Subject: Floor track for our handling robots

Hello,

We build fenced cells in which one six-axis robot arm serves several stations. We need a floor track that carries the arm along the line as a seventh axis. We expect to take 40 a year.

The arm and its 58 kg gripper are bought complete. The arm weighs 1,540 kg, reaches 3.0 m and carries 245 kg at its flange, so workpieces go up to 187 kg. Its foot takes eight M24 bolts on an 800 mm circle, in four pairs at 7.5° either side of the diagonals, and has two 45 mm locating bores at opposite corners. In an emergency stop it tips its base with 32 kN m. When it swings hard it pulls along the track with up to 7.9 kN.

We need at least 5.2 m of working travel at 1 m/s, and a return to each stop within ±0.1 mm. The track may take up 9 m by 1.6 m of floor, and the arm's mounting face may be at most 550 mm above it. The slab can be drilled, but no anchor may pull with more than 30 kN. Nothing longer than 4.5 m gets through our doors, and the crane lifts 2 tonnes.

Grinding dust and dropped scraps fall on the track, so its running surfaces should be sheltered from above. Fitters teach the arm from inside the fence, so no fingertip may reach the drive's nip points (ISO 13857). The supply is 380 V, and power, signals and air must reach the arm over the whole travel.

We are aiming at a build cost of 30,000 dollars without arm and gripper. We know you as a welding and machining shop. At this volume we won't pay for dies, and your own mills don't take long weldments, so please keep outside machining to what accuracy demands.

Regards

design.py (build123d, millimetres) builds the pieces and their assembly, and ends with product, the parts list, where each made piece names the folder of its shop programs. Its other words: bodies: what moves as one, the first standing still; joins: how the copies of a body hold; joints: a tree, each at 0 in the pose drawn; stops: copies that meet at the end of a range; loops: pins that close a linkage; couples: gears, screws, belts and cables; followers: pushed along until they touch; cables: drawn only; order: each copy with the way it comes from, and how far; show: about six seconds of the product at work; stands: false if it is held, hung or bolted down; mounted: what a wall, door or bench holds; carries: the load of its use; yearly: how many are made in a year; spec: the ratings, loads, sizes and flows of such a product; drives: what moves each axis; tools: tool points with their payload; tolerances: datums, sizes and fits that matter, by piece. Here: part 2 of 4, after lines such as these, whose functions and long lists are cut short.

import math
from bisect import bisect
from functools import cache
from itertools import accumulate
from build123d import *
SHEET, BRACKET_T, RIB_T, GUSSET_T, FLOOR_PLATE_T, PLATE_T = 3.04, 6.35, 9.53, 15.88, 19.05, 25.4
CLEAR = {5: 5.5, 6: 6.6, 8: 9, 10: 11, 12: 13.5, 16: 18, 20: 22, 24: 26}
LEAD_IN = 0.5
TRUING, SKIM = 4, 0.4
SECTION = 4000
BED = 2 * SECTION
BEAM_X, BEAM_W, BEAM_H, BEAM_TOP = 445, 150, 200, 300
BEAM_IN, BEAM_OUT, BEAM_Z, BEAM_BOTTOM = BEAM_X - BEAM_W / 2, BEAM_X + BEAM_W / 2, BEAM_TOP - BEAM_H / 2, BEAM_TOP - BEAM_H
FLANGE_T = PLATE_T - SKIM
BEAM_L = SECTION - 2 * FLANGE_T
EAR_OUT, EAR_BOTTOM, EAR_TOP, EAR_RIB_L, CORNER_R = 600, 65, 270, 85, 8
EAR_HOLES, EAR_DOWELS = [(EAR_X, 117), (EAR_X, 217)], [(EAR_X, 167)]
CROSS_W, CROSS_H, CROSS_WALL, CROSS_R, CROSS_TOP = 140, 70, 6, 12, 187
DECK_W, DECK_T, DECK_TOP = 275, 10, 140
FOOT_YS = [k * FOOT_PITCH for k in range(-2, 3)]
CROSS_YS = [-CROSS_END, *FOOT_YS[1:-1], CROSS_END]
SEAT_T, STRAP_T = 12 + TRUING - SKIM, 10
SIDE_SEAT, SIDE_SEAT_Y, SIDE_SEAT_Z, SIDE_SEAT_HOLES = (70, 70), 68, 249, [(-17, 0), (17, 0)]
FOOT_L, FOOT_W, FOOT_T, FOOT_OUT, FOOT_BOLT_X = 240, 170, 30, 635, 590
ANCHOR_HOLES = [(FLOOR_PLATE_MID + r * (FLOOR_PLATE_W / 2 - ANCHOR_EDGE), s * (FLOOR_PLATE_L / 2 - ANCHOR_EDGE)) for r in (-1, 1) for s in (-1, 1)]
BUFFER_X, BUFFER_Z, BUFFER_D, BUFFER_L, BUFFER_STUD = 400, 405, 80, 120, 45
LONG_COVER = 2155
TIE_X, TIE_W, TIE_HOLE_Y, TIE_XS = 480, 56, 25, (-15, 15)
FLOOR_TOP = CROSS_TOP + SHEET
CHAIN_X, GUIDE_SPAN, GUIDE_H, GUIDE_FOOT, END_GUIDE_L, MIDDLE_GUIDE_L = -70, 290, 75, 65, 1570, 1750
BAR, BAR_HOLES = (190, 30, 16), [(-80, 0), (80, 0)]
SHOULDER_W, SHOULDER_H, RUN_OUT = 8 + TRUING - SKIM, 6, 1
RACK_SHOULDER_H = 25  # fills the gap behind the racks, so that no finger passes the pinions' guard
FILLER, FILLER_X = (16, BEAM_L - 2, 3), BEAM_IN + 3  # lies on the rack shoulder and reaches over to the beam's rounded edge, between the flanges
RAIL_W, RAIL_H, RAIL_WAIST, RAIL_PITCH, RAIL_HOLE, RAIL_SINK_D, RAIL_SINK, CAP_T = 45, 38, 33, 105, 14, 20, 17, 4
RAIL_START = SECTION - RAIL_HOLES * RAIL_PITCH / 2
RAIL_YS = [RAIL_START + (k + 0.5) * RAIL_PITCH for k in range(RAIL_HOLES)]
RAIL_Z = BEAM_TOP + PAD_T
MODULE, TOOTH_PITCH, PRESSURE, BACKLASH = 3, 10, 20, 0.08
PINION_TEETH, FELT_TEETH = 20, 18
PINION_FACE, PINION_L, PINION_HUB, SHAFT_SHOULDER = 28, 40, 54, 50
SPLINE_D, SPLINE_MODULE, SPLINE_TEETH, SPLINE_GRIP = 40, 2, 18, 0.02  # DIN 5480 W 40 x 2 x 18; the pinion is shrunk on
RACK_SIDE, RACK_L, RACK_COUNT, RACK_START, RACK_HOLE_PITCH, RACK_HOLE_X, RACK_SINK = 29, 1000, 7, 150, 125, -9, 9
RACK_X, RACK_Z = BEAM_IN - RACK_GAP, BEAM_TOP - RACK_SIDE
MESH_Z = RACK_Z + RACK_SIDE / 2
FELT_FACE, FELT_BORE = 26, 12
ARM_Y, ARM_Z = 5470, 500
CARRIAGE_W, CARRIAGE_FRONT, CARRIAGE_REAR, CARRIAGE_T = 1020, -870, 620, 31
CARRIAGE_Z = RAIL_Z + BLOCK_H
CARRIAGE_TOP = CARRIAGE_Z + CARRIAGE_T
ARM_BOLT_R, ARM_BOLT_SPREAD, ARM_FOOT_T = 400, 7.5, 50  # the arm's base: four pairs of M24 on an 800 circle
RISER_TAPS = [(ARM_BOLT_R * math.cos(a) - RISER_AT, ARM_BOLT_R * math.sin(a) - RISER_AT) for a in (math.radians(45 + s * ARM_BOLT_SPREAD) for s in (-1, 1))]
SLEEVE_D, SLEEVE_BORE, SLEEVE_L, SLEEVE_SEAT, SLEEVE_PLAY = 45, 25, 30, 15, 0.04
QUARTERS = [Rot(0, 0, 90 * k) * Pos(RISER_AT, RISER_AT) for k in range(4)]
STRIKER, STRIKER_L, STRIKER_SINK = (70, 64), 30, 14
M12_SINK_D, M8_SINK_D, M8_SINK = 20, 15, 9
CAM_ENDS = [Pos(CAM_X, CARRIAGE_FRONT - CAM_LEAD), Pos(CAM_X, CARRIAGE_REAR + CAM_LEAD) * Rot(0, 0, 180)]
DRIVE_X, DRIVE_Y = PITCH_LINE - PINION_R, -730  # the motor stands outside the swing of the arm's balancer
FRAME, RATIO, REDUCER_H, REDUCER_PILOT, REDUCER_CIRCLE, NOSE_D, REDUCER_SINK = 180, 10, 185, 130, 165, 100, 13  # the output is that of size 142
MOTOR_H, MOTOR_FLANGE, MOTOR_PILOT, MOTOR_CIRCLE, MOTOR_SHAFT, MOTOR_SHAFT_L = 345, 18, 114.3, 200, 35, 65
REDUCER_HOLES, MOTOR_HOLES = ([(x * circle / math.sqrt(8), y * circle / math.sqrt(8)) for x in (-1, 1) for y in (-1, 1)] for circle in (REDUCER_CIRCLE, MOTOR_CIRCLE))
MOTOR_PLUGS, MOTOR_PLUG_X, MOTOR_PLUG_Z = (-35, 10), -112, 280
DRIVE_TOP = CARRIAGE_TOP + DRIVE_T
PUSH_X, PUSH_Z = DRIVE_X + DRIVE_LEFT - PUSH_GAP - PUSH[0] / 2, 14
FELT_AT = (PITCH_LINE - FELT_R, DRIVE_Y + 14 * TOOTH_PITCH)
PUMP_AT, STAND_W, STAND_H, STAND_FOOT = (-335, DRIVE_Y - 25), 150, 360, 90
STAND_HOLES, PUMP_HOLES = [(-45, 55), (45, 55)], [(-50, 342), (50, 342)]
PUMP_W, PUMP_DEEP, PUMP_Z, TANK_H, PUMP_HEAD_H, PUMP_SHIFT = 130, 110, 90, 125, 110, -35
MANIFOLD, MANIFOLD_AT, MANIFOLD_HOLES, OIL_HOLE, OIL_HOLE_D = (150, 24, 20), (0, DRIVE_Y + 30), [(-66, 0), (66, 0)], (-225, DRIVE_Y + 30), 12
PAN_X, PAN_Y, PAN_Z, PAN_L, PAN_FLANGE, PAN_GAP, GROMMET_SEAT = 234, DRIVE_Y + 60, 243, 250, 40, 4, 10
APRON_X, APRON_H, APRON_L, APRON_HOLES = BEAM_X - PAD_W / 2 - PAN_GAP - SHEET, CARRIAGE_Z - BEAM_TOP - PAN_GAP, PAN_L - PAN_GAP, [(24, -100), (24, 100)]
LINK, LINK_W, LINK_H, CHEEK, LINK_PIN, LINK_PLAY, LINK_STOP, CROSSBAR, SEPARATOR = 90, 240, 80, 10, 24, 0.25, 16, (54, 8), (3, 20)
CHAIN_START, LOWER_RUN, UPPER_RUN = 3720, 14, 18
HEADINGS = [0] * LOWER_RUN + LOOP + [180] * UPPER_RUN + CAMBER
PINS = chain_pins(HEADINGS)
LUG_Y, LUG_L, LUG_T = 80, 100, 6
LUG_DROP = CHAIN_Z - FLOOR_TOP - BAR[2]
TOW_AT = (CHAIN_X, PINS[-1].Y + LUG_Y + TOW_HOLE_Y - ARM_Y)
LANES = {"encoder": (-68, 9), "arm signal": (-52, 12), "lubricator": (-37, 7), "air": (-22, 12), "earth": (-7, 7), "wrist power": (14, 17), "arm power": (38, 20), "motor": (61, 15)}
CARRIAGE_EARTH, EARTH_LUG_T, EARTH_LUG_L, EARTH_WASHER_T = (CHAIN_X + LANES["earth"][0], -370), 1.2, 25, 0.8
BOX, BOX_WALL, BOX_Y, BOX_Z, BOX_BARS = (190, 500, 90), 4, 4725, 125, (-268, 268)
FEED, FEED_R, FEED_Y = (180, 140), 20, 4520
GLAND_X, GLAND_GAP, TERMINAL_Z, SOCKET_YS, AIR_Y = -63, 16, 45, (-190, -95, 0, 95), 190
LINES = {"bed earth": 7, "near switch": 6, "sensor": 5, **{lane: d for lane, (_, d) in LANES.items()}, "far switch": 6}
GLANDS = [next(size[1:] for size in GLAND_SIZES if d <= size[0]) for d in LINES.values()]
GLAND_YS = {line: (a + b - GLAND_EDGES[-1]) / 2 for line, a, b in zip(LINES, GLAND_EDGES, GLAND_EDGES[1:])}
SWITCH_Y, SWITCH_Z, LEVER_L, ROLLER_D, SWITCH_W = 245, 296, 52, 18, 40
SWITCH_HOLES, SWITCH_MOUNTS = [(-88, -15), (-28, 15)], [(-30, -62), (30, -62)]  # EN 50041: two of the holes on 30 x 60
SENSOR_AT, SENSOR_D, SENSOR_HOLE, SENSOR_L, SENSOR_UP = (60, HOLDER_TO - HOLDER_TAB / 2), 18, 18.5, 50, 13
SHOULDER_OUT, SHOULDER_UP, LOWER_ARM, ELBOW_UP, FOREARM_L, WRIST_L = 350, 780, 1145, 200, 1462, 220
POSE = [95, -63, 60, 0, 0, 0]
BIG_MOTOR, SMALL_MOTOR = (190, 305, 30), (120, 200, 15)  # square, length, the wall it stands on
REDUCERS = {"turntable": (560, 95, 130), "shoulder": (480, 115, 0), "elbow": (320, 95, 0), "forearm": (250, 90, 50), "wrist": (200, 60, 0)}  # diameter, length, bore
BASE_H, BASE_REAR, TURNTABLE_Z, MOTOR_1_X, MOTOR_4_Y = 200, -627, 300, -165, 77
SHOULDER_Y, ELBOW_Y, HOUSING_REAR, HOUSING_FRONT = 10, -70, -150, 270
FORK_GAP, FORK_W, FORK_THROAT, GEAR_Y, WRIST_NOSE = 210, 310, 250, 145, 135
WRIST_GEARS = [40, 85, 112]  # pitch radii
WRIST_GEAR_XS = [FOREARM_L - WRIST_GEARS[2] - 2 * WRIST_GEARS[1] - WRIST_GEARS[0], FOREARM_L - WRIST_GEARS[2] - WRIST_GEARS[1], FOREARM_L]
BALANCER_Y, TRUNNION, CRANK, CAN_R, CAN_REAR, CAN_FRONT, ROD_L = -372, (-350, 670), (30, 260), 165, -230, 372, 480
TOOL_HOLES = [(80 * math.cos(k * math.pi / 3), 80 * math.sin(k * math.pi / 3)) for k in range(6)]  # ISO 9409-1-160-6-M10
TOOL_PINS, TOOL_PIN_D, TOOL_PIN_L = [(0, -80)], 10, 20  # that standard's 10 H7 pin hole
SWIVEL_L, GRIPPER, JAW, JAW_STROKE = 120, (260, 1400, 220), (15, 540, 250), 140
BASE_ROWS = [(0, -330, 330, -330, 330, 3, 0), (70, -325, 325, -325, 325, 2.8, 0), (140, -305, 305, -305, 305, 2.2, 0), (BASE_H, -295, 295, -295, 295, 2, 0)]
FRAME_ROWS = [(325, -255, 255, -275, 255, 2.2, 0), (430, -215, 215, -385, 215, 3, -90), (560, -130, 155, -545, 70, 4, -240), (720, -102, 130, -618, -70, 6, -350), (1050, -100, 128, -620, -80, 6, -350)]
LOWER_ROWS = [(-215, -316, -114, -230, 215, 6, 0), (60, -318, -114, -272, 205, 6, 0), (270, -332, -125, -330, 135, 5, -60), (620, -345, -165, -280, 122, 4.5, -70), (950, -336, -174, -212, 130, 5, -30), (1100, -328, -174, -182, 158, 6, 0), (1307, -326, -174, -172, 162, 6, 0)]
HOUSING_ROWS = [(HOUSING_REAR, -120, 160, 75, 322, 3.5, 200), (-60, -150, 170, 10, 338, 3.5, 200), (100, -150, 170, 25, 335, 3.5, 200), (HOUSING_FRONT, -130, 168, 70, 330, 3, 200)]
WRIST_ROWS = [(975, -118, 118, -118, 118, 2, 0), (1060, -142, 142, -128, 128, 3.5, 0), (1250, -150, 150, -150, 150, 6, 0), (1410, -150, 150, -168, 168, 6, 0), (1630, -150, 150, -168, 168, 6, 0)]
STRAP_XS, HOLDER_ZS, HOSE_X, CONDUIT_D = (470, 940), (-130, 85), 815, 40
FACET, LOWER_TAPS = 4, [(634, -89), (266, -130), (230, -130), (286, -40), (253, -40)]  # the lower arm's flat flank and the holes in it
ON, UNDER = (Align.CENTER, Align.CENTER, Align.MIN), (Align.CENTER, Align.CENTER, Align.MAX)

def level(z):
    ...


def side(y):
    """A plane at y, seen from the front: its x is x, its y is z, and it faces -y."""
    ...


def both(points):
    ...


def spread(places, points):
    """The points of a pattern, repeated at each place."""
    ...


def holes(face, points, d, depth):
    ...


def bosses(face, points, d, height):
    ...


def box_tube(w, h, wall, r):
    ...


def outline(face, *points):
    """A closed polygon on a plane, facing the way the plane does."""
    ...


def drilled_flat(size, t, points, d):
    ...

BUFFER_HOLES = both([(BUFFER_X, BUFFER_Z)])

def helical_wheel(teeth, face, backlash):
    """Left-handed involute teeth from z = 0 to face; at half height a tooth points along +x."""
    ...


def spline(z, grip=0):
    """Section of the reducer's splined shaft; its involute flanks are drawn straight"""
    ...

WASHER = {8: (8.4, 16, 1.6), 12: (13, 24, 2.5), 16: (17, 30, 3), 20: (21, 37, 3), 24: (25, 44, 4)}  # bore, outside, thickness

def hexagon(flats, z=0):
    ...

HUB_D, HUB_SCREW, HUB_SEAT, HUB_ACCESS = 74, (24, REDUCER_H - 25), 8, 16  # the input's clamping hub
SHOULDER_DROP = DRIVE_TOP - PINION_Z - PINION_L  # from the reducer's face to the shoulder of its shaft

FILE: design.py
def make_reducer_output():
    end, r = 1 - SHOULDER_DROP - PINION_L, SHAFT_SHOULDER / 2
    with BuildPart() as shaft:
        revolve(outline(Plane.XZ, (0, -SHOULDER_DROP), (r, -SHOULDER_DROP), (r, 20.1), (68, 20.1), (68, 99.9), (0, 99.9)))
        extrude(spline(-SHOULDER_DROP), 3 - PINION_L)
        bosses(level(end), [(0, 0)], SPLINE_D - 3 * SPLINE_MODULE, 2)  # lead-in
        holes(level(100), [(0, 0)], 21, 45)  # the sun's room in the planet carrier
        holes(level(end + 30), [(0, 0)], 12, 30)
    return shaft.part


def make_reducer_input():
    with BuildPart() as hub:
        bosses(level(56), [(0, 0)], 20, 45)
        bosses(level(100.1), [(0, 0)], HUB_D, REDUCER_H - 110)
        holes(level(REDUCER_H), [(0, 0)], MOTOR_SHAFT, MOTOR_SHAFT_L + 2)
        with Locations((0, 0, REDUCER_H)):  # slit of the clamping hub
            Box(HUB_D / 2, 2, 50, align=(Align.MIN, Align.CENTER, Align.MAX), mode=Mode.SUBTRACT)
        for size, depth in ((8, HUB_D), (CLEAR[8], HUB_D / 2), (M8_SINK_D - 1, HUB_D / 2 - HUB_SEAT)):
            holes(side(-HUB_D / 2), [HUB_SCREW], size, depth)
    return hub.part


def make_servo_stator():
    with BuildPart() as motor:
        with BuildSketch():
            RectangleRounded(FRAME, FRAME, 12)
        extrude(amount=MOTOR_FLANGE)
        with BuildSketch(level(MOTOR_FLANGE)) as shell:
            Rectangle(FRAME - 4, FRAME - 4)
            with GridLocations(FRAME, FRAME, 2, 2):
                RectangleRounded(62, 62, 11, mode=Mode.SUBTRACT)
        extrude(amount=MOTOR_H - MOTOR_FLANGE)
        chamfer(motor.edges().group_by(Axis.Z)[-1], 4)
        with BuildSketch(level(215), level(275)):  # seams of brake and encoder housings
            Rectangle(FRAME, FRAME)
            Rectangle(FRAME - 8, FRAME - 8, mode=Mode.SUBTRACT)
        extrude(amount=2, mode=Mode.SUBTRACT)
        bosses(Plane.YZ.offset(MOTOR_PLUG_X), [(y, MOTOR_PLUG_Z + 38) for y in MOTOR_PLUGS], 24, 30)  # angled M23 sockets
        bosses(level(MOTOR_PLUG_Z), [(MOTOR_PLUG_X, y) for y in MOTOR_PLUGS], 28, 54)
        Cylinder(MOTOR_PILOT / 2 - 0.02, 3, align=UNDER)
        holes(level(MOTOR_FLANGE), MOTOR_HOLES, CLEAR[12], MOTOR_FLANGE)
        holes(level(320), [(0, 0)], MOTOR_SHAFT + 0.1, 330)
        for z, d, length in ROTOR_PARTS:
            holes(level(z + length + 0.2), [(0, 0)], d + 2, length + 0.4)
    return motor.part


ROTOR_PARTS = [(40, 96, 150), (235, 120, 10), (300, 60, 3)]  # magnets, brake disc, encoder disc: from, diameter, length


def make_servo_rotor():
    with BuildPart() as rotor:
        bosses(level(-MOTOR_SHAFT_L), [(0, 0)], MOTOR_SHAFT, MOTOR_SHAFT_L + 315)
        for z, d, length in ROTOR_PARTS:
            bosses(level(z), [(0, 0)], d, length)
    return rotor.part


def make_felt_pinion():
    with BuildPart() as felt:
        add(helical_wheel(FELT_TEETH, FELT_FACE, 2 * BACKLASH))
        Hole(FELT_BORE / 2)
    return felt.part


def make_felt_axle():
    top = MESH_Z + FELT_FACE / 2 + 0.2 - CARRIAGE_Z
    low, r = top - FELT_FACE - 0.4, FELT_BORE / 2 - 0.05
    with BuildPart() as axle:
        extrude(hexagon(22), top)
        revolve(outline(Plane.XZ, (0, low - 4), (12, low - 4), (12, low), (r, low), (r, 0), (5, 0), (5, 15), (0, 15)))
    return axle.part


def make_pump_head():
    with BuildPart() as head:
        with Locations((PUMP_SHIFT, -PUMP_DEEP / 2, PUMP_Z + TANK_H)):
            Box(PUMP_W, PUMP_DEEP, PUMP_HEAD_H, align=ON)
        fillet(head.edges().filter_by(Axis.Y).group_by(Axis.Z)[-1], 14)
        with Locations((PUMP_SHIFT, -PUMP_DEEP, PUMP_Z + TANK_H + 72)):  # timer panel
            Box(100, 4, 50, mode=Mode.SUBTRACT)
        bosses(side(-PUMP_DEEP), [(PUMP_SHIFT + x, PUMP_Z + TANK_H + 24) for x in (-30, 30)], 36, 14)  # gauge and filler
        with Locations((0, -2, PUMP_HOLES[0][1] - 10)):
            Box(PUMP_W, 4, 44)
        holes(side(-4), PUMP_HOLES, CLEAR[6], 4)
    return head.part


def make_pump_tank():
    with BuildPart() as tank:
        with BuildSketch(level(PUMP_Z)), Locations((PUMP_SHIFT, -PUMP_DEEP / 2)):
            RectangleRounded(PUMP_W - 8, PUMP_DEEP - 8, 14)
        extrude(amount=TANK_H)
        offset(amount=-3, openings=tank.faces().sort_by(Axis.Z)[-1])
    return tank.part


def make_oil_manifold():
    return drilled_flat(MANIFOLD[:2], MANIFOLD[2], MANIFOLD_HOLES, CLEAR[6])


def chain_cheeks(outer, pivot, to, next_pivot=None):
    """The outer cheeks with their bores, or the inner ones with their pins: round at the pivot, and reaching to y = to."""
    x = LINK_W / 2 - CHEEK + LINK_PLAY if outer else LINK_W / 2 - 2 * CHEEK
    with BuildPart() as cheeks:
        with BuildSketch(Plane.YZ.offset(x)):
            with Locations((pivot, 0)):
                Circle(LINK_H / 2)
            with Locations(((pivot + to) / 2, 0)):
                Rectangle(abs(to - pivot), LINK_H)
            if next_pivot is not None:
                with Locations((next_pivot, 0)):
                    Circle(LINK_H / 2 + 1, mode=Mode.SUBTRACT)
        extrude(amount=CHEEK - LINK_PLAY)
        if outer:
            holes(Plane.YZ.offset(LINK_W / 2), [(pivot, 0)], LINK_PIN, CHEEK)
        else:
            bosses(Plane.YZ.offset(x), [(pivot, 0)], LINK_PIN - LINK_PLAY, 2 * CHEEK - 1)
        mirror(about=Plane.YZ)
    return cheeks.part


def make_chain_link():
    with BuildPart() as link:
        with Locations((0, -LINK / 2)), GridLocations(LINK_W - 2 * CHEEK, 0, 2, 1):
            Box(2 * CHEEK, 6, LINK_H)
        add(chain_cheeks(True, 0, LINK_STOP - LINK, -LINK))
        add(chain_cheeks(False, -LINK, -LINK_STOP, 0))
        with Locations(*((0, -LINK / 2, s * (LINK_H - CROSSBAR[1]) / 2) for s in (-1, 1))):
            Box(LINK_W - 4 * CHEEK, *CROSSBAR)
        with Locations((0, -LINK / 2)):
            Box(*SEPARATOR, LINK_H)
    return link.part


def make_chain_end(moving):
    with BuildPart() as end:
        with Locations((0, LUG_Y, -LUG_DROP)):
            Box(LINK_W - (1 if moving else 3) * CHEEK, 2 * (LUG_L - LUG_Y), LUG_T, align=ON)
        add(chain_cheeks(moving, 0, LUG_L))
        with Locations((0, LUG_L - 4, -LUG_DROP)):  # strain relief
            Box(LINK_W - 3 * CHEEK, 8, 2 * LUG_DROP, align=ON)
        for x, d in LANES.values():
            holes(side(LUG_L - 8), [(x, 0)], d + 0.5, 8)
        holes(level(LUG_T - LUG_DROP), [(x, LUG_Y) for x, _ in BAR_HOLES], CLEAR[8], LUG_T)
    return end.part


def make_connector_box():
    w, length, h = BOX
    with BuildPart() as box:
        with BuildSketch():
            RectangleRounded(w, length, 10)
        extrude(amount=h)
        Box(BAR[0], 2 * BOX_BARS[1] + BAR[1], LUG_T, align=ON)
        extrude(level(h - 20) * box_tube(w + 2, length + 2, 2, 11), 1, mode=Mode.SUBTRACT)  # the lid's seam
        bosses(level(h), both([(w / 2 - 12, s * (length / 2 - 12)) for s in (-1, 1)]), 10, 3)  # its screws
        with Locations(*((0, y, h) for y in SOCKET_YS)):  # keyed sockets: signals, wrist power, arm power, track
            Box(93, 43, 28, align=ON)
        bosses(level(h), [(0, AIR_Y)], 20, 28)  # air coupling
        for y, (flats, height) in zip(GLAND_YS.values(), GLANDS):
            extrude(Pos(GLAND_X, y) * hexagon(flats), -height)
        with Locations((0, 0, BOX_WALL)):
            Box(w - 2 * BOX_WALL, length - 2 * BOX_WALL, h - 2 * BOX_WALL, align=ON, mode=Mode.SUBTRACT)
        with Locations((GLAND_X, 0, TERMINAL_Z)):  # terminal strip
            Box(40, length - BOX_WALL, 20, align=ON)
        for line, d in LINES.items():
            holes(level(BOX_WALL), [(GLAND_X, GLAND_YS[line])], d + 0.5, h)
        holes(level(LUG_T), [(x, y) for x, _ in BAR_HOLES for y in BOX_BARS], CLEAR[8], LUG_T)
    return box.part


def make_edge_trim():
    w, length = FEED
    lip, wall = 5, 2
    with BuildPart() as trim:
        extrude(level(-wall) * box_tube(w + 2 * lip, length + 2 * lip, lip + wall, FEED_R + lip), SHEET + 2 * wall)
        extrude(box_tube(w + 4 * lip, length + 4 * lip, 2 * lip, FEED_R + 2 * lip), SHEET, mode=Mode.SUBTRACT)
    return trim.part


def make_earth_lug():
    with BuildPart() as lug:
        Cylinder(8, EARTH_LUG_T, align=ON)
        Box(8, 14, EARTH_LUG_T, align=(Align.CENTER, Align.MAX, Align.MIN))
        bosses(side(-11), [(0, 4.6)], 9, EARTH_LUG_L - 11)
        Hole(WASHER[8][0] / 2)
    return lug.part


def make_earth_washer():
    # Its teeth are drawn pressed flat
    with BuildPart() as washer:
        Cylinder(7.5, EARTH_WASHER_T, align=ON)
        with PolarLocations(7.5, 14):
            Box(4, 0.4, EARTH_WASHER_T, align=ON, mode=Mode.SUBTRACT)
        Hole(WASHER[8][0] / 2)
    return washer.part


def make_grommet():
    bore, seat, rim = 2.25, GROMMET_SEAT / 2, GROMMET_SEAT / 2 + 2
    with BuildPart() as grommet:
        revolve(outline(Plane.XZ, (bore, -2), (seat - 1, -2), (seat + 1, 0), (seat, 0), (seat, SHEET), (rim, SHEET), (rim, SHEET + 2), (bore, SHEET + 2)))
    return grommet.part


def make_limit_switch():
    with BuildPart() as switch:
        with BuildSketch(Plane.YZ):
            with Locations((-56, 0)):
                RectangleRounded(82, SWITCH_W, 4)
            Rectangle(32, 32)
        extrude(amount=SWITCH_W)
        bosses(side(-97), [(SWITCH_W / 2, 0)], 26, 24)  # gland
        holes(Plane.YZ.offset(SWITCH_W), SWITCH_HOLES, CLEAR[5], SWITCH_W)
        holes(Plane.YZ.offset(SWITCH_W), [(0, 0)], 8.1, 20)
    return switch.part


def make_switch_lever():
    with BuildPart() as lever:
        bosses(Plane.YZ.offset(SWITCH_W - 19.9), [(0, 0)], 8, 22)
        with BuildSketch(Plane.YZ.offset(SWITCH_W + 1)), Locations((0, LEVER_L / 2)):
            SlotCenterToCenter(LEVER_L, 13, rotation=90)
        extrude(amount=5)
        bosses(Plane.YZ.offset(SWITCH_W + 6), [(0, LEVER_L)], ROLLER_D, 8)
    return lever.part


def make_reference_sensor():
    with BuildPart() as sensor:
        bosses(level(SENSOR_UP - SENSOR_L), [(0, 0)], SENSOR_D, SENSOR_L)
        bosses(level(SENSOR_UP - SENSOR_L - 12), [(0, 0)], 12, 12)  # M12 plug
    return sensor.part


# ---------------------------------------------------------------- lofted castings
def section(x, y0, y1, z0, z1, n, mid):
    """The outline across X at x: y0 to y1 wide at height mid, z0 to z1 high. n: 2 an ellipse, 6 nearly square."""
    y, half, edges = (y0 + y1) / 2, (y1 - y0) / 2, []
    for high in (z1 - mid, z0 - mid):
        turns = [k * math.pi / 400 for k in range(401)]
        rise = [abs(math.sin(t)) ** (2 / n) if 0 < k < 400 else 0 for k, t in enumerate(turns)]
        fine = [Vector(x, y + half * math.copysign(abs(math.cos(t)) ** (2 / n), math.cos(t)), mid + high * r) for t, r in zip(turns, rise)]
        run = [0, *accumulate((b - a).length for a, b in zip(fine, fine[1:]))]
        spots = [(bisect(run, s := run[-1] * k / 12) - 1, s) for k in range(1, 12)]
        points = [fine[0], *(fine[i] + (fine[i + 1] - fine[i]) * ((s - run[i]) / (run[i + 1] - run[i])) for i, s in spots), fine[-1]]
        ways = [Vector(0, 0, way * high).normalized() * (run[-1] / 12) for way in (1, -1)]
        edges.append(Edge.make_spline(points, ways, parameters=list(range(13)), scale=False))
    return Wire(edges)


def barrel(row, depth):
    """Rows that close an end round an axis along y."""
    x, y0, y1, z0, z1, n, mid = row
    shares = (0.12, 0.2, 0.3, 0.4, 0.5, 0.6, 0.7, 0.8, 0.87, 0.93, 0.97, 0.99, 1)
    return [(x + depth * (1 - math.sqrt(1 - f * f)), y0, y1, mid + (z0 - mid) * f, mid + (z1 - mid) * f, n, mid) for f in shares]


def even(rows):
    """Rows at even steps, on curves that pass through the given ones and never overshoot them."""
    steps = [math.hypot(b[0] - a[0], max(abs(v - u) for u, v in zip(a[1:5], b[1:5]))) for a, b in zip(rows, rows[1:])]
    rates = [[(v - u) / h for u, v in zip(a, b)] for a, b, h in zip(rows, rows[1:], steps)]
    slopes = [rates[0], *([2 * p * q / (p + q) if p * q > 0 else 0 for p, q in zip(a, b)] for a, b in zip(rates, rates[1:])), rates[-1]]
    out, count = [], min(max(round(sum(steps) / 45), 6), 32)
    for i in range(count):
        s, k = i * sum(steps) / (count - 1), 0
        while k < len(steps) - 1 and s > steps[k]:
            s, k = s - steps[k], k + 1
        t, h = s / steps[k], steps[k]
        out.append([(1 + 2 * t) * (1 - t) ** 2 * a + t * (1 - t) ** 2 * h * p + t * t * (3 - 2 * t) * b + t * t * (t - 1) * h * q
                    for a, b, p, q in zip(rows[k], rows[k + 1], slopes[k], slopes[k + 1])])
    return out


def body(rows, wall=0, start=0, end=0, at=Plane.XY):
    """A smooth solid along X through the rows; with a wall, the room inside it. start and end are the radii of barrel ends."""
    rows = [(x, y0 + wall, y1 - wall, z0 + wall, z1 - wall, n, mid) for x, y0, y1, z0, z1, n, mid in rows]
    first, last = barrel(rows[0], start) if start else rows[:1], barrel(rows[-1], -end)[::-1] if end else rows[-1:]
    return Solid.make_loft([at * section(*row) for row in even(first + rows[1:-1] + last)])


# ---------------------------------------------------------------- the arm, bought complete
# Its links, reducers and motors are bolted together by its maker; most of these bolts aren't drawn
UPWARD = Plane((0, 0, 0), (0, 0, 1), (-1, 0, 0))
AXIS = [(0, 0)]
PROUD = 5  # a reducer's output flange stands out of its case
HUB_Y = SHOULDER_Y - REDUCERS["shoulder"][1] - PROUD
ELBOW_HUB_Y = ELBOW_Y - REDUCERS["elbow"][1] - PROUD
FOREARM_X = HOUSING_FRONT + REDUCERS["forearm"][1] + PROUD
BASE_PLUGS = {"arm power": 45, "wrist power": 87, "air": 129, "arm signal": 171}  # heights of the side-entry plugs
MOTOR_POCKET, WRIST_SHAFT = SMALL_MOTOR[0] + 6, SMALL_MOTOR[0] / 5
STOP_R, STOP_ANGLE, STOP_BAR, STOP_FORK_T = 116, 45, 16, 30  # a bar in a fork keeps the swivel's ring from turning with the tool


def circle_of(count, r, centre=(0, 0)):
    return [(centre[0] + r * math.cos(2 * math.pi * k / count), centre[1] + r * math.sin(2 * math.pi * k / count)) for k in range(count)]


def make_arm_base():
    with BuildPart() as base:
        add(body(BASE_ROWS, at=UPWARD))
        holes(level(BASE_H), circle_of(24, 300), 30, 45)  # scallops for the reducer's screws
        with BuildSketch(Plane.YZ.offset(BASE_REAR)), Locations((0, 108)):
            RectangleRounded(380, 176, 35)
        extrude(amount=420)
        with BuildSketch(), Locations(*QUARTERS), Locations((-25, -25)):
            RectangleRounded(200, 200, 40)
        extrude(amount=ARM_FOOT_T)
        holes(level(BASE_H - 28), AXIS, 530, BASE_H)
        holes(level(BASE_H), AXIS, REDUCERS["turntable"][2], 30)
        with BuildSketch(Plane.YZ.offset(BASE_REAR + 12)), Locations((0, 102)):
            RectangleRounded(340, 130, 25)
        extrude(amount=450, mode=Mode.SUBTRACT)
        with Locations(*((BASE_REAR - 25, 0, z) for z in BASE_PLUGS.values())):
            Box(54, 120, 38)
        holes(level(ARM_FOOT_T), spread(QUARTERS, RISER_TAPS), CLEAR[24], ARM_FOOT_T)
        holes(level(SLEEVE_L - SLEEVE_SEAT + 0.5), spread(QUARTERS[::2], AXIS), SLEEVE_D, SLEEVE_L)
    return base.part


def make_arm_frame():
    shoulder = [(SHOULDER_OUT, SHOULDER_UP)]
    floor = TURNTABLE_Z + BIG_MOTOR[2]
    with BuildPart() as frame:
        revolve(outline(Plane.XZ, (0, TURNTABLE_Z), (300, TURNTABLE_Z), (300, 332), (292, 340), (0, 340)))
        add(body(FRAME_ROWS, end=270, at=UPWARD))
        with BuildSketch(side(-115)) as horn:  # carries the balancer
            Polygon((-230, 335), (60, 335), (-60, 560), (-300, 770), (-420, 770), (-420, 580), align=None)
            fillet(horn.vertices().filter_by_position(Axis.Y, 500, 800), 55)
        extrude(amount=-BALANCER_Y - CAN_R - 120)
        with BuildSketch(side(-150)) as wing:  # guards its underside
            Polygon((-180, 450), (-30, 345), (70, 345), (170, 420), (150, 440), (50, 395), (-20, 395), (-165, 462), align=None)
            fillet(wing.vertices(), 8)
        extrude(amount=265)
        bosses(level(340), [(330, 0)], 90, 110)  # the first axis' stop pin in its boss
        bosses(level(BASE_H + 10), [(330, 0)], 36, 130)
        with BuildSketch(Plane.YZ.offset(520)), Locations((-35, 670)):  # pad of the second axis' stop
            RectangleRounded(120, 100, 10)
        extrude(amount=110)
        add(body(FRAME_ROWS[1:3], wall=30, at=UPWARD), mode=Mode.SUBTRACT)
        extrude(outline(Plane.YZ, (-20, 1056), (140, 932), (140, 1056)), 2 * SHOULDER_OUT, mode=Mode.SUBTRACT)  # the cheek slopes down to the motor
        holes(side(-340), shoulder, 690, 340 + HUB_Y + 4)  # the lower arm's swing
        holes(side(HUB_Y), shoulder, REDUCERS["shoulder"][0] + 2, SHOULDER_Y - HUB_Y)
        holes(side(SHOULDER_Y + BIG_MOTOR[2]), shoulder, 290, 200)
        holes(side(SHOULDER_Y), shoulder, 60, BIG_MOTOR[2])
        with BuildSketch(level(floor)), Locations((-95, 0)):
            RectangleRounded(350, 204, 20)
        extrude(amount=500, mode=Mode.SUBTRACT)
        holes(level(floor), AXIS, REDUCERS["turntable"][2], BIG_MOTOR[2])
        holes(level(floor), [(MOTOR_1_X, 0)], 60, BIG_MOTOR[2])
        holes(side(BALANCER_Y + CAN_R), [TRUNNION], 60.1, 45)
        holes(side(-260), [(250, 485)], 60, 260)  # cable way
    return frame.part


def make_balancer_yoke():
    x, z = TRUNNION
    outer = BALANCER_Y - CAN_R - 5
    with BuildPart() as yoke:
        with BuildSketch(side(outer)) as cheek, Locations(TRUNNION):
            Polygon((-55, 235), (-55, -40), (0, -170), (140, -170), (215, -100), (215, -10), (50, 10), (50, 235), align=None)
            fillet(cheek.vertices(), 22)
        extrude(amount=35)
        with BuildSketch(side(-115)), Locations((x - 24, z + 217)):
            RectangleRounded(58, 34, 12)
        extrude(amount=-outer - 115)
        with Locations((x - 15, -155, 770)):
            Box(30, 76, 110, align=ON)
        holes(side(outer - 28), [TRUNNION], 60.1, 28)
    return yoke.part


def make_balancer_can():
    with BuildPart() as can:
        with BuildSketch() as shape:
            Polygon((CAN_REAR, 0), (CAN_FRONT, 0), (CAN_FRONT, 115), (CAN_FRONT - 25, 125), (CAN_FRONT - 25, 148), (CAN_FRONT - 55, 152), (CAN_FRONT - 55, CAN_R), (CAN_REAR, CAN_R), align=None)
            fillet(shape.vertices().group_by(Axis.X)[0].sort_by(Axis.Y)[-1], 60)
        revolve(axis=Axis.X)
        Cylinder(30, 2 * CAN_R + 65.8, rotation=(90, 0, 0))
        holes(Plane.YZ.offset(CAN_FRONT - 30), AXIS, 240, CAN_FRONT - CAN_REAR - 60)
        holes(Plane.YZ.offset(CAN_FRONT), AXIS, 50.1, 30)
    return can.part


def make_balancer_rod():
    with BuildPart() as rod:
        Cylinder(48, 56, rotation=(90, 0, 0))
        bosses(Plane.YZ.offset(-ROD_L), AXIS, 50, ROD_L)
        bosses(Plane.YZ.offset(-ROD_L - 25), AXIS, 239.8, 25)  # spring plate
        holes(side(-28), AXIS, 50.1, 56)
    return rod.part


@cache
def make_lower_arm():
    elbow = (LOWER_ARM, 0)
    with BuildPart() as arm:
        add(body(LOWER_ROWS, start=215, end=162))
        with BuildSketch():
            with BuildLine():
                flank = Spline(*((x, y + FACET) for x, y, *_ in even(LOWER_ROWS)))
                Polyline(flank @ 1, flank @ 1 + (50, 0), (LOWER_ARM, -500), (0, -500), flank @ 0 - (50, 0), flank @ 0)
            make_face()
        extrude(amount=400, both=True, mode=Mode.SUBTRACT)
        add(body(LOWER_ROWS[1:-1], wall=18), mode=Mode.SUBTRACT)
        holes(side(-360), LOWER_TAPS, 14, 70)
        with BuildPart() as hubs:
            bosses(side(HUB_Y), AXIS, 404, 214)
            bosses(side(ELBOW_HUB_Y), [elbow], 300, 166)
            fillet(hubs.edges().filter_by(GeomType.CIRCLE), 12)
        with BuildSketch(side(-225)) as ear:  # the balancer's crank
            Polygon((-150, 110), (170, 90), (CRANK[0], CRANK[1] + 85), align=None)
            fillet(ear.vertices().sort_by(Axis.Y)[-1], 50)
        extrude(amount=85)
        bosses(side(-300), [CRANK], 76, -BALANCER_Y - 328.2)
        bosses(side(-300), [CRANK], 50, -BALANCER_Y - 270)
        bosses(side(BALANCER_Y - 28.2), [CRANK], 70, 8)
        for centre, d, floor, count in (((0, 0), 350, HUB_Y - 35, 18), (elbow, 250, ELBOW_HUB_Y - 30, 12)):
            holes(side(-360), [centre], d, 360 + floor)
            bosses(side(floor), circle_of(count, d / 2 - 28, centre), 22, 14)  # screws into the reducer
        holes(Plane.YZ.offset(230), [(-258, -60)], 90, 130)  # cable ways
        holes(Plane.YZ.offset(LOWER_ARM - 80), [(-262, -50)], 76, 100)
    return arm.part


def make_dress_strap(x):
    """A band that hooks round the lower arm's back, with two holders for a hose."""
    rows = [min(even(LOWER_ROWS[1:-1]), key=lambda row: abs(row[0] - x - dx)) for dx in (-25, 25)]
    with BuildPart() as strap:
        add(body(rows, wall=-12))
        add(body(rows, wall=8), mode=Mode.SUBTRACT)
        split(bisect_by=level(HOLDER_ZS[0]))
        with BuildSketch(side(rows[0][1] + 45)), Locations(*((x, z) for z in HOLDER_ZS)):
            RectangleRounded(72, 130, 16)
        extrude(amount=75)
        add(make_lower_arm(), mode=Mode.SUBTRACT)
    return strap.solids().sort_by(SortBy.AREA)[-1]


def make_arm_housing():
    with BuildPart() as housing:
        with Locations((0, -14, 0)):
            Cylinder(172, 292, rotation=(90, 0, 0))
        fillet(housing.edges().filter_by(GeomType.CIRCLE), 8)
        add(body(HOUSING_ROWS))
        extrude(outline(side(-120), (90, 170), (135, 160), (262, 330), (262, 365), (225, 365)), 40)  # cable bracket
        with Locations((232, -70, 300)):
            Box(56, 150, 62, align=ON)
        holes(side(ELBOW_HUB_Y), AXIS, REDUCERS["elbow"][0] + 2, ELBOW_Y - ELBOW_HUB_Y)
        holes(side(ELBOW_Y), AXIS, 60, BIG_MOTOR[2])
        with BuildSketch(side(ELBOW_Y + BIG_MOTOR[2])):
            RectangleRounded(200, 200, 20)
        extrude(amount=-250, mode=Mode.SUBTRACT)
        with BuildSketch(Plane.YZ.offset(HOUSING_REAR)), Locations((22, ELBOW_UP + 5)):
            RectangleRounded(234, 150, 20)
        extrude(amount=HOUSING_FRONT - HOUSING_REAR - SMALL_MOTOR[2], mode=Mode.SUBTRACT)
        holes(Plane.YZ.offset(HOUSING_FRONT), [(0, ELBOW_UP), (MOTOR_4_Y, ELBOW_UP)], 46, SMALL_MOTOR[2])
    return housing.part

def make_housing_cover():
    x, y0, y1, z0, z1, n, mid = HOUSING_ROWS[0]
    rows = [(x - out, y0 + inset, y1 - inset, z0 + inset, z1 - inset, n, mid) for out, inset in ((34, 30), (24, 12), (12, 4), (0, 2))]
    with BuildPart() as cover:
        add(body(rows))
        holes(Plane.YZ.offset(x), [((y0 + y1) / 2, mid)], 190, 26)
        bosses(Plane.YZ.offset(x - 38), circle_of(8, 88, ((y0 + y1) / 2, mid)), 14, 8)
        Cylinder(174, 400, rotation=(90, 0, 0), mode=Mode.SUBTRACT)  # clears the elbow's barrel
    return cover.part


def wrist_outline(face, inset):
    """The pear shape of the wrist's side covers."""
    small, large, span = 92 - inset, 160 - inset, 365
    lean = math.asin((large - small) / span)
    edge = [(x - r * math.sin(lean), r * math.cos(lean)) for x, r in ((FOREARM_L, large), (FOREARM_L - span, small))]
    with BuildSketch(face) as shape:
        Polygon(*edge, *((x, -z) for x, z in reversed(edge)), align=None)
        with Locations((FOREARM_L, 0)):
            Circle(large)
        with Locations((FOREARM_L - span, 0)):
            Circle(small)
    return shape.sketch


def make_forearm():
    wrist = [(FOREARM_L, 0)]
    steps = [(FOREARM_X, 118), (385, 118), (405, 100), (655, 92), (672, 112), (730, 112), (748, 92), (880, 92), (900, 126), (985, 126)]
    with BuildPart() as arm:
        revolve(outline(Plane.XY, (FOREARM_X, 0), *steps, (985, 0)), Axis.X)
        add(body(WRIST_ROWS, end=168))
        bosses(Plane.YZ.offset(880), circle_of(16, 112), 16, 24)  # the wrist's screws
        extrude(wrist_outline(Plane.XZ, 0), FORK_W / 2, both=True)
        with Locations((FOREARM_L, 0, 0)):
            Box(2 * FORK_THROAT, FORK_GAP, 400, mode=Mode.SUBTRACT)
        holes(Plane.YZ.offset(1090), AXIS, 150, 1090 - FOREARM_X - 25)
        holes(Plane.YZ.offset(FOREARM_X + 25), AXIS, REDUCERS["forearm"][2], 25)
        with BuildSketch(side(-86)), Locations((480, 0)):  # seat of the cable hatch
            SlotOverall(152, 88)
        extrude(amount=40, mode=Mode.SUBTRACT)
        with BuildSketch(side(GEAR_Y - SMALL_MOTOR[2])), Locations((WRIST_GEAR_XS[0], 0)):
            RectangleRounded(MOTOR_POCKET, MOTOR_POCKET, 10)
        extrude(amount=FORK_W, mode=Mode.SUBTRACT)
        extrude(wrist_outline(side(FORK_W / 2), 22), FORK_W / 2 - GEAR_Y + 2, mode=Mode.SUBTRACT)  # gear room
        extrude(wrist_outline(side(-FORK_GAP / 2 - 20), 22), 40, mode=Mode.SUBTRACT)  # cable room
        holes(side(-FORK_W / 2), [(WRIST_GEAR_XS[0] - 80, 0)], 50, 100)  # cable way past the motor
        holes(side(0), wrist, REDUCERS["wrist"][0] + 1, WRIST_NOSE)
        holes(side(0), [(x, 0) for x in WRIST_GEAR_XS], WRIST_SHAFT + 0.1, FORK_W)
        holes(side(-FORK_W / 2), wrist, 110.1, FORK_W / 2)
        holes(side(0), [(HOSE_X, 0)], 44, FORK_W)  # the gripper's hose leaves here
    return arm.part


def make_cable_hatch():
    with BuildPart() as hatch:
        with BuildSketch(side(-86)), Locations((480, 0)):
            SlotOverall(150, 86)
        extrude(amount=18)
        fillet(hatch.edges().group_by(Axis.Y)[0], 8)
    return hatch.part


def make_wrist_cover():
    face = side(-FORK_W / 2)
    rim = wrist_outline(Plane.XY, 13).wire()
    with BuildPart() as cover:
        extrude(wrist_outline(face, 0), 8)
        loft([wrist_outline(face.offset(8), 24).face(), wrist_outline(face.offset(20), 38).face()])
        with Locations(face.offset(20)), Locations((FOREARM_L, 0)):
            Cone(98, 90, 7, align=ON)
        extrude(wrist_outline(face, 36), 14, mode=Mode.SUBTRACT)
        bosses(face.offset(8), [tuple(rim @ (k / 22))[:2] for k in range(22)], 13, 6)  # screw heads
    return cover.part


def make_tilt_housing():
    nose = Plane((WRIST_NOSE, 0, 0), (0, 0, -1), (1, 0, 0))
    with BuildPart() as housing:
        Cylinder(130, FORK_GAP - 6, rotation=(90, 0, 0))
        fillet(housing.edges().filter_by(GeomType.CIRCLE), 14)
        bosses(Plane.YZ, AXIS, REDUCERS["wrist"][0] - 4, WRIST_NOSE)
        bosses(side(0), AXIS, 110, FORK_GAP / 2 + 18)  # hollow trunnion
        with BuildSketch(nose), Locations(Rot(0, 0, STOP_ANGLE)):  # fork for the swivel's stop bar
            with Locations((STOP_R / 2, 0)):
                RectangleRounded(STOP_R + STOP_BAR, 2 * STOP_BAR, 4)
            with Locations((STOP_R, 0)):
                Rectangle(STOP_BAR + 2, STOP_BAR + 0.06, mode=Mode.SUBTRACT)
        extrude(amount=-STOP_FORK_T)
        holes(nose, AXIS, WRIST_SHAFT + 6, SMALL_MOTOR[2])
        holes(side(WRIST_NOSE - REDUCERS["wrist"][1] - PROUD), AXIS, REDUCERS["wrist"][0] + 4, 50)
        with BuildSketch(Plane.YZ.offset(WRIST_NOSE - SMALL_MOTOR[2])):
            RectangleRounded(MOTOR_POCKET, MOTOR_POCKET, 10)
        extrude(amount=-SMALL_MOTOR[1] - 10, mode=Mode.SUBTRACT)
        holes(side(-FORK_W / 2), AXIS, 80, FORK_W / 2)
    return housing.part


def make_tool_flange():
    t = WRIST_L - WRIST_NOSE - REDUCERS["wrist"][1] - PROUD
    with BuildPart() as flange:
        Cylinder(100, t, align=UNDER)
        chamfer(flange.edges().filter_by(GeomType.CIRCLE), 1)
        holes(Plane.XY, AXIS, 100, 8)
        holes(Plane.XY, TOOL_HOLES, 10, t)
        holes(Plane.XY, TOOL_PINS, TOOL_PIN_D, TOOL_PIN_L / 2)
    return flange.part


def reducer_core(joint, play):
    """Half section of a cycloidal reducer's carrier, with the ridge of its main bearing."""
    d, length, bore = REDUCERS[joint]
    r, room = 0.4 * d + play, 15
    ridge = [(r, 0.6 * length - play), (r + 8, 0.6 * length - play), (r + 8, 0.8 * length + play), (r, 0.8 * length + play)]
    return outline(Plane.XZ, (bore / 2, room), (r, room), *ridge, (r, length + PROUD), (bore / 2, length + PROUD))


def make_reducer_case(joint):
    d, length, _ = REDUCERS[joint]
    with BuildPart() as case:
        Cylinder(d / 2, length, align=ON)
        Hole(0.4 * d + 0.05)
        revolve(reducer_core(joint, 0.05), mode=Mode.SUBTRACT)
        with Locations((0, 0, 0.35 * length)), PolarLocations(d / 2, 16):  # screw pockets
            Box(0.06 * d, 0.08 * d, 0.35 * length, mode=Mode.SUBTRACT)
    return case.part


def make_reducer_carrier(joint):
    with BuildPart() as carrier:
        revolve(reducer_core(joint, 0))
    return carrier.part


def make_arm_stator(size):
    square, length, _ = size
    with BuildPart() as motor:
        Box(square, square, 0.75 * length, align=ON)
        chamfer(motor.edges().filter_by(Axis.Z), square / 8)
        with BuildSketch(level(0.75 * length)):  # brake and resolver
            RectangleRounded(square - 10, square - 10, square / 5)
        extrude(amount=length / 4)
        fillet(motor.edges().group_by(Axis.Z)[-1], 6)
        holes(level(0.9 * length), AXIS, square / 5 + 0.1, length)
        holes(level(0.65 * length + 0.2), AXIS, square / 2 + 2, 0.55 * length + 0.4)
    return motor.part


def make_arm_rotor(size):
    square, length, wall = size
    with BuildPart() as rotor:
        bosses(level(-wall - 14.8), AXIS, square / 5, wall + 14 + 0.9 * length)
        bosses(level(0.1 * length), AXIS, square / 2, 0.55 * length)
    return rotor.part


def make_wrist_gear(stage):
    """The spur stage ahead of the fifth reducer, drawn at its pitch circles"""
    with BuildPart() as gear:
        Cylinder(WRIST_GEARS[stage] - 0.2, 14, align=UNDER)
        if stage:
            Cylinder(WRIST_SHAFT / 2, 24, align=ON)
        else:
            Hole(WRIST_SHAFT / 2)
    return gear.part


# ---------------------------------------------------------------- swivel, bought complete
# Air and valve signals pass from its ring, which stays with the wrist, to its spindle, so no hose winds up on axis 6
SPINDLE_D, SPINDLE_FLANGE, TOOL_SCREW_SEAT, SPINDLE_THREAD, SPINDLE_PORT = 100, 25, 14, 24, 20
RING_D, RING_FROM, RING_TO = 140, 30, 85
SPINDLE_HOLES, SPINDLE_PINS = circle_of(6, 36), circle_of(4, 36)[1::2]
CONDUIT_CLAMPS, CONDUIT_GRIP = [Rot(0, 0, a) * Pos(0, 130, (RING_FROM + RING_TO) / 2) * Rot(210, 0, 0) for a in (0, 180)], 50


def spindle_core(play):
    """Half section of the spindle's neck, with the ridge of its bearing."""
    r = SPINDLE_D / 2 + play
    return outline(Plane.XZ, (0, 0), (r, 0), (r, 50 - play), (r + 6, 50 - play), (r + 6, 65 + play), (r, 65 + play), (r, SWIVEL_L), (0, SWIVEL_L))


def make_swivel_spindle():
    with BuildPart() as spindle:
        revolve(spindle_core(0))
        revolve(outline(Plane.XZ, (0, -6), (49, -6), (49.98, -5), (49.98, 0), (100, 0), (100, SPINDLE_FLANGE), (0, SPINDLE_FLANGE)))
        with Locations(level(SPINDLE_FLANGE)), Locations(*TOOL_HOLES):
            CounterBoreHole(CLEAR[10] / 2, 9, SPINDLE_FLANGE - TOOL_SCREW_SEAT)
        holes(level(TOOL_PIN_L / 2 + LEAD_IN), TOOL_PINS, TOOL_PIN_D, TOOL_PIN_L)
        holes(level(SWIVEL_L), SPINDLE_HOLES, 12, SPINDLE_THREAD)
        holes(level(SWIVEL_L), SPINDLE_PINS, TOOL_PIN_D, TOOL_PIN_L / 2)
        holes(level(SWIVEL_L), AXIS, CONDUIT_D, SPINDLE_PORT)
    return spindle.part


def make_swivel_ring():
    with BuildPart() as ring:
        bosses(level(RING_FROM), AXIS, RING_D, RING_TO - RING_FROM)
        with Locations((0, 0, (RING_FROM + RING_TO) / 2)):
            Box(40, 230, 30)
        with Locations(*CONDUIT_CLAMPS):
            Cylinder(CONDUIT_D / 2 + 14, CONDUIT_GRIP)
        with Locations(Rot(0, 0, STOP_ANGLE) * Pos(0, 0, RING_FROM + STOP_BAR)):  # torque arm and stop bar
            Box(STOP_R, STOP_BAR, STOP_BAR, align=(Align.MIN, Align.CENTER, Align.MAX))
            with Locations((STOP_R, 0)):
                Box(STOP_BAR, STOP_BAR, STOP_BAR + RING_FROM + WRIST_L - WRIST_NOSE + STOP_FORK_T / 2, align=UNDER)
        chamfer(ring.edges().group_by(Axis.Z)[0], 2 * LEAD_IN)
        revolve(spindle_core(0.05), mode=Mode.SUBTRACT)
    return ring.part


# ---------------------------------------------------------------- clamp gripper, bought complete
JAW_Z = SWIVEL_L + GRIPPER[2]
MIDDLE_CASE, OUTER_CASE, GAUGE_Z, GAUGE_WINDOW = 320, (530, 180), SWIVEL_L + 95, 95
CASE_TOP, CASE_Z = JAW_Z - OUTER_CASE[1], JAW_Z - OUTER_CASE[1] / 2
HEAD_T, SOLE_T = 15, 10  # the middle case's plates
VALVE_BOX, VALVE_Y, VALVE_Z = (180, 290, 130), 450, CASE_TOP - 58
FINGERS, PART_SENSORS, SENSOR_HEAD, SENSOR_DROP = [(105, -350), (105, 350)], [(95, -470), (95, 530)], (50, 110, 50), 45
JAW_X, PISTON_D, PISTON_ROD, GUIDE_D, GUIDE_L, ROD_SEAT, CYLINDER_H, CYLINDER_GRIP = 110, 80, 25, 30, 340, 30, 96, 64
PISTONS, JAW_GUIDES = (both([(y, JAW_Z + CYLINDER_H / 2)]) for y in (100, 185))
YOKE_BACK, ROD_THREAD = 5, 20  # each rod sits in the yoke, and a screw draws it home
PORTS = [(-30, 0), (30, 0)]
CYLINDER_HOLES = [(x, y) for x in (-70, 70) for y in (-44, 44)]


def make_gripper_beam():
    w, length, h = GRIPPER
    span, high = OUTER_CASE
    outer_cases = [(0, s * (length - span) / 2, CASE_Z) for s in (-1, 1)]
    with BuildPart() as beam:
        with Locations((0, 0, SWIVEL_L)):
            Box(w, MIDDLE_CASE, h, align=ON)
        with Locations(*outer_cases):
            Box(w, span, high)
        fillet(beam.edges().filter_by(Axis.Y), 4)
        with Locations((0, 0, CASE_Z)):
            Box(w - 30, length - 30, high - 30)
        bosses(Plane.YZ.offset(-w / 2 - 4), both([(MIDDLE_CASE / 2 - 18, SWIVEL_L + z) for z in (70, 170)]), 13, w + 8)  # the covers' screws
        bosses(side(-length / 2), [(0, CASE_Z)], 45, 25)  # the pressure regulator's knob
        with Locations((0, VALVE_Y, CASE_TOP)):
            Box(*VALVE_BOX, align=UNDER)
            Box(VALVE_BOX[0] - 4, VALVE_BOX[1] - 4, 2 * VALVE_BOX[2] - 4, mode=Mode.SUBTRACT)
        holes(Plane.YZ.offset(VALVE_BOX[0] / 2), [(VALVE_Y + y, CASE_TOP - z) for y in (-60, 0, 60) for z in (55, 85)], 10, 2)  # exhaust
        with Locations(*outer_cases):
            Box(w - 4, span - 4, high - 4, mode=Mode.SUBTRACT)
        with Locations((0, 0, SWIVEL_L + HEAD_T)):
            Box(w - 10, MIDDLE_CASE - 10, h - HEAD_T - SOLE_T, align=ON, mode=Mode.SUBTRACT)
        holes(side(-length / 4), [(0, CASE_Z)], 120, length / 2)
        with Locations((0, 0, GAUGE_Z)):
            Box(w, GAUGE_WINDOW, GAUGE_WINDOW, mode=Mode.SUBTRACT)
        holes(level(SWIVEL_L + HEAD_T), SPINDLE_HOLES, CLEAR[12], HEAD_T)
        holes(level(SWIVEL_L + HEAD_T), AXIS, CONDUIT_D, HEAD_T)
        holes(level(SWIVEL_L + TOOL_PIN_L / 2 + LEAD_IN), SPINDLE_PINS, TOOL_PIN_D, TOOL_PIN_L)
        bosses(level(JAW_Z - 22), CYLINDER_HOLES, 24, 20)
        holes(level(JAW_Z), CYLINDER_HOLES, 8, 22)
        holes(level(JAW_Z), AXIS, 110, SOLE_T)  # way in for the spindle's screws, and for the cylinder's tubes
        with Locations((0, VALVE_Y, VALVE_Z)):  # valves
            Box(100, 160, 71, align=UNDER)
    return beam.part


def make_air_tank():
    with BuildPart() as tank:
        bosses(side(-215), [(60, CASE_TOP - 50)], 90, 330)
        fillet(tank.edges().filter_by(GeomType.CIRCLE), 25)
        with Locations(*((60, y, CASE_TOP) for y in (-280, -480))):
            Box(60, 20, 30, align=UNDER)
        holes(side(-535), [(60, CASE_TOP - 50)], 76, 310)
    return tank.part


def make_pressure_gauge():
    face = Plane.YZ.offset(GRIPPER[0] / 2 - 20)
    with BuildPart() as gauge:
        bosses(face, [(0, GAUGE_Z)], 50, 26)
        with BuildSketch(face), Locations((0, GAUGE_Z)):
            Rectangle(14, GAUGE_WINDOW / 2, align=(Align.CENTER, Align.MIN))
        extrude(amount=20)
    return gauge.part


def make_locating_finger():
    with BuildPart() as finger:
        Box(40, 70, 12, align=ON)
        extrude(outline(Plane.XZ, (5, 0), (20, 0), (20, 215), (15, 215), (5, 180)), 15, both=True)
    return finger.part


def make_part_sensor():
    with BuildPart() as sensor:
        Box(30, 50, SENSOR_DROP, align=ON)
        with Locations((0, 0, SENSOR_DROP)):
            Box(*SENSOR_HEAD, align=ON)
    return sensor.part


def make_gripper_cylinder():
    """A twin air cylinder that carries the fixed jaw, with ball bushings for two guide rods."""
    with BuildPart() as cylinder:
        with Locations((5, 0, JAW_Z + CYLINDER_H / 2)):
            Box(210, 300, CYLINDER_H)
            chamfer(cylinder.edges().filter_by(Axis.X), 20)
            Box(210, 425, 55)
        with Locations((0, 0, JAW_Z + CYLINDER_GRIP)):  # relieved between the bores
            Box(2 * JAW_X, 60, CYLINDER_H, align=ON, mode=Mode.SUBTRACT)
        with Locations((JAW_X + JAW[0] / 2, 0, JAW_Z + 4)):
            Box(*JAW, align=ON)
        holes(Plane.YZ.offset(100), PISTONS, PISTON_D + 0.1, JAW_STROKE + 20)
        holes(Plane.YZ, PISTONS, PISTON_ROD + 0.1, 100)
        holes(Plane.YZ.offset(JAW_X + JAW[0]), JAW_GUIDES, GUIDE_D + 0.06, GUIDE_L)
        with Locations(level(JAW_Z + CYLINDER_H)), Locations(*CYLINDER_HOLES):
            CounterBoreHole(CLEAR[8] / 2, M8_SINK_D / 2, CYLINDER_H - CYLINDER_GRIP)
    return cylinder.part


def make_gripper_jaw():
    with BuildPart() as jaw:
        with Locations((-JAW_X - JAW[0] / 2, 0, JAW_Z + 4)):
            Box(*JAW, align=ON)
        with Locations((-JAW_X, 0, JAW_Z + CYLINDER_H / 2)):  # yoke
            Box(ROD_SEAT + YOKE_BACK, 425, 55, align=(Align.MAX, Align.CENTER, Align.CENTER))
        holes(Plane.YZ.offset(-JAW_X), PISTONS, PISTON_ROD, ROD_SEAT)
        holes(Plane.YZ.offset(-JAW_X), JAW_GUIDES, GUIDE_D, ROD_SEAT)
        holes(Plane.YZ.offset(-JAW_X - ROD_SEAT), PISTONS + JAW_GUIDES, CLEAR[10], YOKE_BACK)
    return jaw.part


def make_jaw_piston():
    length = ROD_SEAT + JAW_X + 100
    with BuildPart() as piston:
        Cylinder(PISTON_ROD / 2, length, align=ON)
        bosses(level(length - 20), AXIS, PISTON_D, 20)
        holes(level(ROD_THREAD), AXIS, 10, ROD_THREAD)
    return piston.part


def make_jaw_guide():
    with BuildPart() as guide:
        Cylinder(GUIDE_D / 2, GUIDE_L, align=ON)
        chamfer(guide.edges().filter_by(GeomType.CIRCLE), 2 * LEAD_IN)
        holes(level(ROD_THREAD), AXIS, 10, ROD_THREAD)
    return guide.part


# ---------------------------------------------------------------- where the copies go
TURN, DOWN, OVER = Rot(0, 0, 180), Rot(180, 0, 0), Rot(0, 180, 0)
FRONT, RIGHT, LEFT = Rot(90, 0, 0), Rot(0, 90, 0), Rot(0, -90, 0)  # the way a piece's z points


def on(places, points=AXIS, z=0, turn=Location()):
    return [place * Pos(x, y, z) * turn for place in places for x, y in points]


SECTIONS = [Pos(0, SECTION / 2), Pos(0, BED - SECTION / 2)]
HALVES = [section * turn for section in SECTIONS for turn in (Location(), TURN)]
ENDS = [Location(), Pos(0, BED) * TURN]
MIDDLE = [Pos(0, SECTION), Pos(0, SECTION) * TURN]
END_PLATES = on(ENDS, turn=FRONT)
FEET = on(HALVES, [(FOOT_BOLT_X, y) for y in FOOT_YS])
ANCHORS = on(FEET, ANCHOR_HOLES)
JOINT_BOLTS = on([MIDDLE[0] * FRONT], both(EAR_HOLES))
DECK_FISHPLATE = [Pos(0, SECTION, DECK_TOP + SEAT_T)]
SIDE_FISHPLATE = [Pos(SEAT_T - BEAM_IN, SECTION, SIDE_SEAT_Z) * RIGHT]
RAIL_SCREWS = [Pos(x, y, RAIL_Z + RAIL_H) for x in (BEAM_X, -BEAM_X) for y in RAIL_YS]
RACKS = [Pos(RACK_X, RACK_START + k * RACK_L, RACK_Z) for k in range(RACK_COUNT)]
END_FLOORS, MIDDLE_FLOORS = on(HALVES[1:3], z=CROSS_TOP), on(HALVES[::3], z=CROSS_TOP)
SPLICES = on(ENDS, both([(TIE_X, LONG_COVER)])) + on(MIDDLE, [(TIE_X, 0)])
CLEATS = on(ENDS, both([(TIE_X, 0)]))
SWITCHES = [Pos(-BEAM_IN, y, SWITCH_Z) for y in (SWITCH_Y, BED - SWITCH_Y)]
SWITCH_FACES = [switch * Location(Plane.YZ) for switch in SWITCHES]
BOX_SEAT = Pos(-BEAM_OUT, BOX_Y, BOX_Z) * LEFT
BOX_BACK = BOX_SEAT * Pos(0, 0, BAR[2])
BARS = [Pos(CHAIN_X, CHAIN_START + LUG_Y, FLOOR_TOP), *on([BOX_SEAT], [(0, y) for y in BOX_BARS])]
LINKS = [Pos(pin) * Rot(-heading, 0, 0) for pin, heading in zip(PINS, HEADINGS)]

DECK, BELLY = Pos(0, ARM_Y, CARRIAGE_TOP), Pos(0, ARM_Y, CARRIAGE_Z)
RISERS = [DECK * quarter for quarter in QUARTERS]
STRIKERS = on([Pos(0, ARM_Y + CARRIAGE_FRONT) * FRONT, Pos(0, ARM_Y + CARRIAGE_REAR) * TURN * FRONT], BUFFER_HOLES)
CAMS = [BELLY * end * OVER for end in CAM_ENDS]
DRIVE, PUSHER, STAND, TOW = Pos(DRIVE_X, ARM_Y + DRIVE_Y), DECK * Pos(PUSH_X, DRIVE_Y), DECK * Pos(*PUMP_AT), DECK * Pos(*TOW_AT)
GEARBOX, SERVO = DRIVE * Pos(0, 0, DRIVE_TOP), DRIVE * Pos(0, 0, DRIVE_TOP + REDUCER_H)
FELT = Pos(FELT_AT[0], ARM_Y + FELT_AT[1], MESH_Z - FELT_FACE / 2)
PAN, APRON = Pos(0, ARM_Y + PAN_Y), BELLY * Pos(APRON_X, PAN_Y) * DOWN
EARTH_Z = SWITCH_Z + SWITCH_MOUNTS[0][1]
LUGS = [Pos(-BEAM_IN, SECTION + s * (SWITCH_Y + SWITCH_MOUNTS[k][0]), EARTH_Z) * RIGHT * turn for s, k, turn in ((-1, 0, TURN), (1, 0, Location()), (1, 1, TURN))] + on([DECK], [CARRIAGE_EARTH])
TRAVEL = [BUFFER_L + STRIKER_L - ARM_Y - CARRIAGE_FRONT, BED - BUFFER_L - STRIKER_L - ARM_Y - CARRIAGE_REAR]

BASE = Pos(0, ARM_Y, ARM_Z) * Rot(0, 0, -90)  # at its zero the arm faces the near end
TURRET = BASE * Rot(0, 0, POSE[0])
SHOULDER = TURRET * Pos(SHOULDER_OUT, 0, SHOULDER_UP)
LOWER = SHOULDER * Rot(0, POSE[1] - 90, 0)
ELBOW = LOWER * Pos(LOWER_ARM, 0, 0) * Rot(0, POSE[2] + 90, 0)
FORE = ELBOW * Pos(0, 0, ELBOW_UP) * Rot(POSE[3], 0, 0)
WRIST = FORE * Pos(FOREARM_L, 0, 0) * Rot(0, POSE[4], 0)
RING = WRIST * Pos(WRIST_L, 0, 0) * RIGHT
TOOL = RING * Rot(0, 0, POSE[5])
RODS = [TOOL * Location(Plane.YZ.offset(-JAW_X - ROD_SEAT))]
PULL = Vector(SHOULDER_OUT - TRUNNION[0], 0, SHOULDER_UP - TRUNNION[1]) + Vector(CRANK[0], 0, CRANK[1]).rotate(Axis.Y, POSE[1] - 90)
CAN = TURRET * Pos(TRUNNION[0], BALANCER_Y, TRUNNION[1]) * Rot(0, -math.degrees(math.atan2(PULL.Z, PULL.X)), 0)
EYE = CAN * Pos(PULL.length, 0, 0)
GEARS = [TURRET * Pos(0, 0, TURNTABLE_Z) * DOWN, SHOULDER * Pos(0, SHOULDER_Y) * FRONT, ELBOW * Pos(0, ELBOW_Y) * FRONT,
         ELBOW * Pos(HOUSING_FRONT, 0, ELBOW_UP) * RIGHT, FORE * Pos(FOREARM_L, WRIST_NOSE) * FRONT, WRIST * Pos(WRIST_NOSE, 0) * RIGHT]
MOTORS = [TURRET * Pos(MOTOR_1_X, 0, TURNTABLE_Z + BIG_MOTOR[2]), *(gear * Pos(0, 0, -BIG_MOTOR[2]) * DOWN for gear in GEARS[1:3]),
          GEARS[3] * Pos(0, MOTOR_4_Y, -SMALL_MOTOR[2]) * DOWN, FORE * Pos(WRIST_GEAR_XS[0], GEAR_Y - SMALL_MOTOR[2]) * FRONT, GEARS[5] * Pos(0, 0, -SMALL_MOTOR[2]) * DOWN]
SPURS = [FORE * Pos(x, GEAR_Y) * FRONT for x in WRIST_GEAR_XS]


def rail_at(x, hole):
    return Pos(x, RAIL_START + hole * RAIL_PITCH, RAIL_Z)


def guides_at(y):
    return [Pos(CHAIN_X - GUIDE_SPAN / 2, y, FLOOR_TOP), Pos(CHAIN_X + GUIDE_SPAN / 2, y, FLOOR_TOP) * TURN]


ON_BED = {
    "Right beam": on(HALVES[::3], [(BEAM_X, 0)], BEAM_Z),
    "Left beam": on(HALVES[1:3], [(BEAM_X, 0)], BEAM_Z),
    "Cross member": on(SECTIONS, [(0, y) for y in CROSS_YS], CROSS_TOP - CROSS_H / 2),
    "End deck": on(HALVES, [(0, (DECK_W - BEAM_L) / 2)], DECK_TOP - DECK_T),
    "Beam flange": on(HALVES, [(0, s * (BEAM_L + FLANGE_T) / 2) for s in (-1, 1)], turn=FRONT),
    "Flange rib": [half * Pos(BEAM_OUT, s * BEAM_L / 2, EAR_TOP - RIB_T / 2) * turn for half in HALVES for s, turn in ((-1, Location()), (1, DOWN))],
    "Foot plate": on(FEET, z=BEAM_BOTTOM - FOOT_T),
    "Foot gusset": on(FEET, [(BEAM_OUT - FOOT_BOLT_X, s * (FOOT_L - GUSSET_T) / 2) for s in (-1, 1)], BEAM_BOTTOM, FRONT),
    "Rail pad": [Pos(x, 0, BEAM_TOP) * half for half in HALVES[::3] for x in (BEAM_X, -BEAM_X)],
    "Rail shoulder": on(SECTIONS, [(BEAM_X - RAIL_W / 2 - SHOULDER_W / 2, 0)], RAIL_Z + SKIM),
    "Rack shoulder": on(SECTIONS, [(BEAM_IN - SHOULDER_W / 2, 0)], RACK_Z + SKIM, TURN),
    "Filler strip": on(SECTIONS, [(FILLER_X, 0)], RACK_Z + SKIM + RACK_SHOULDER_H),
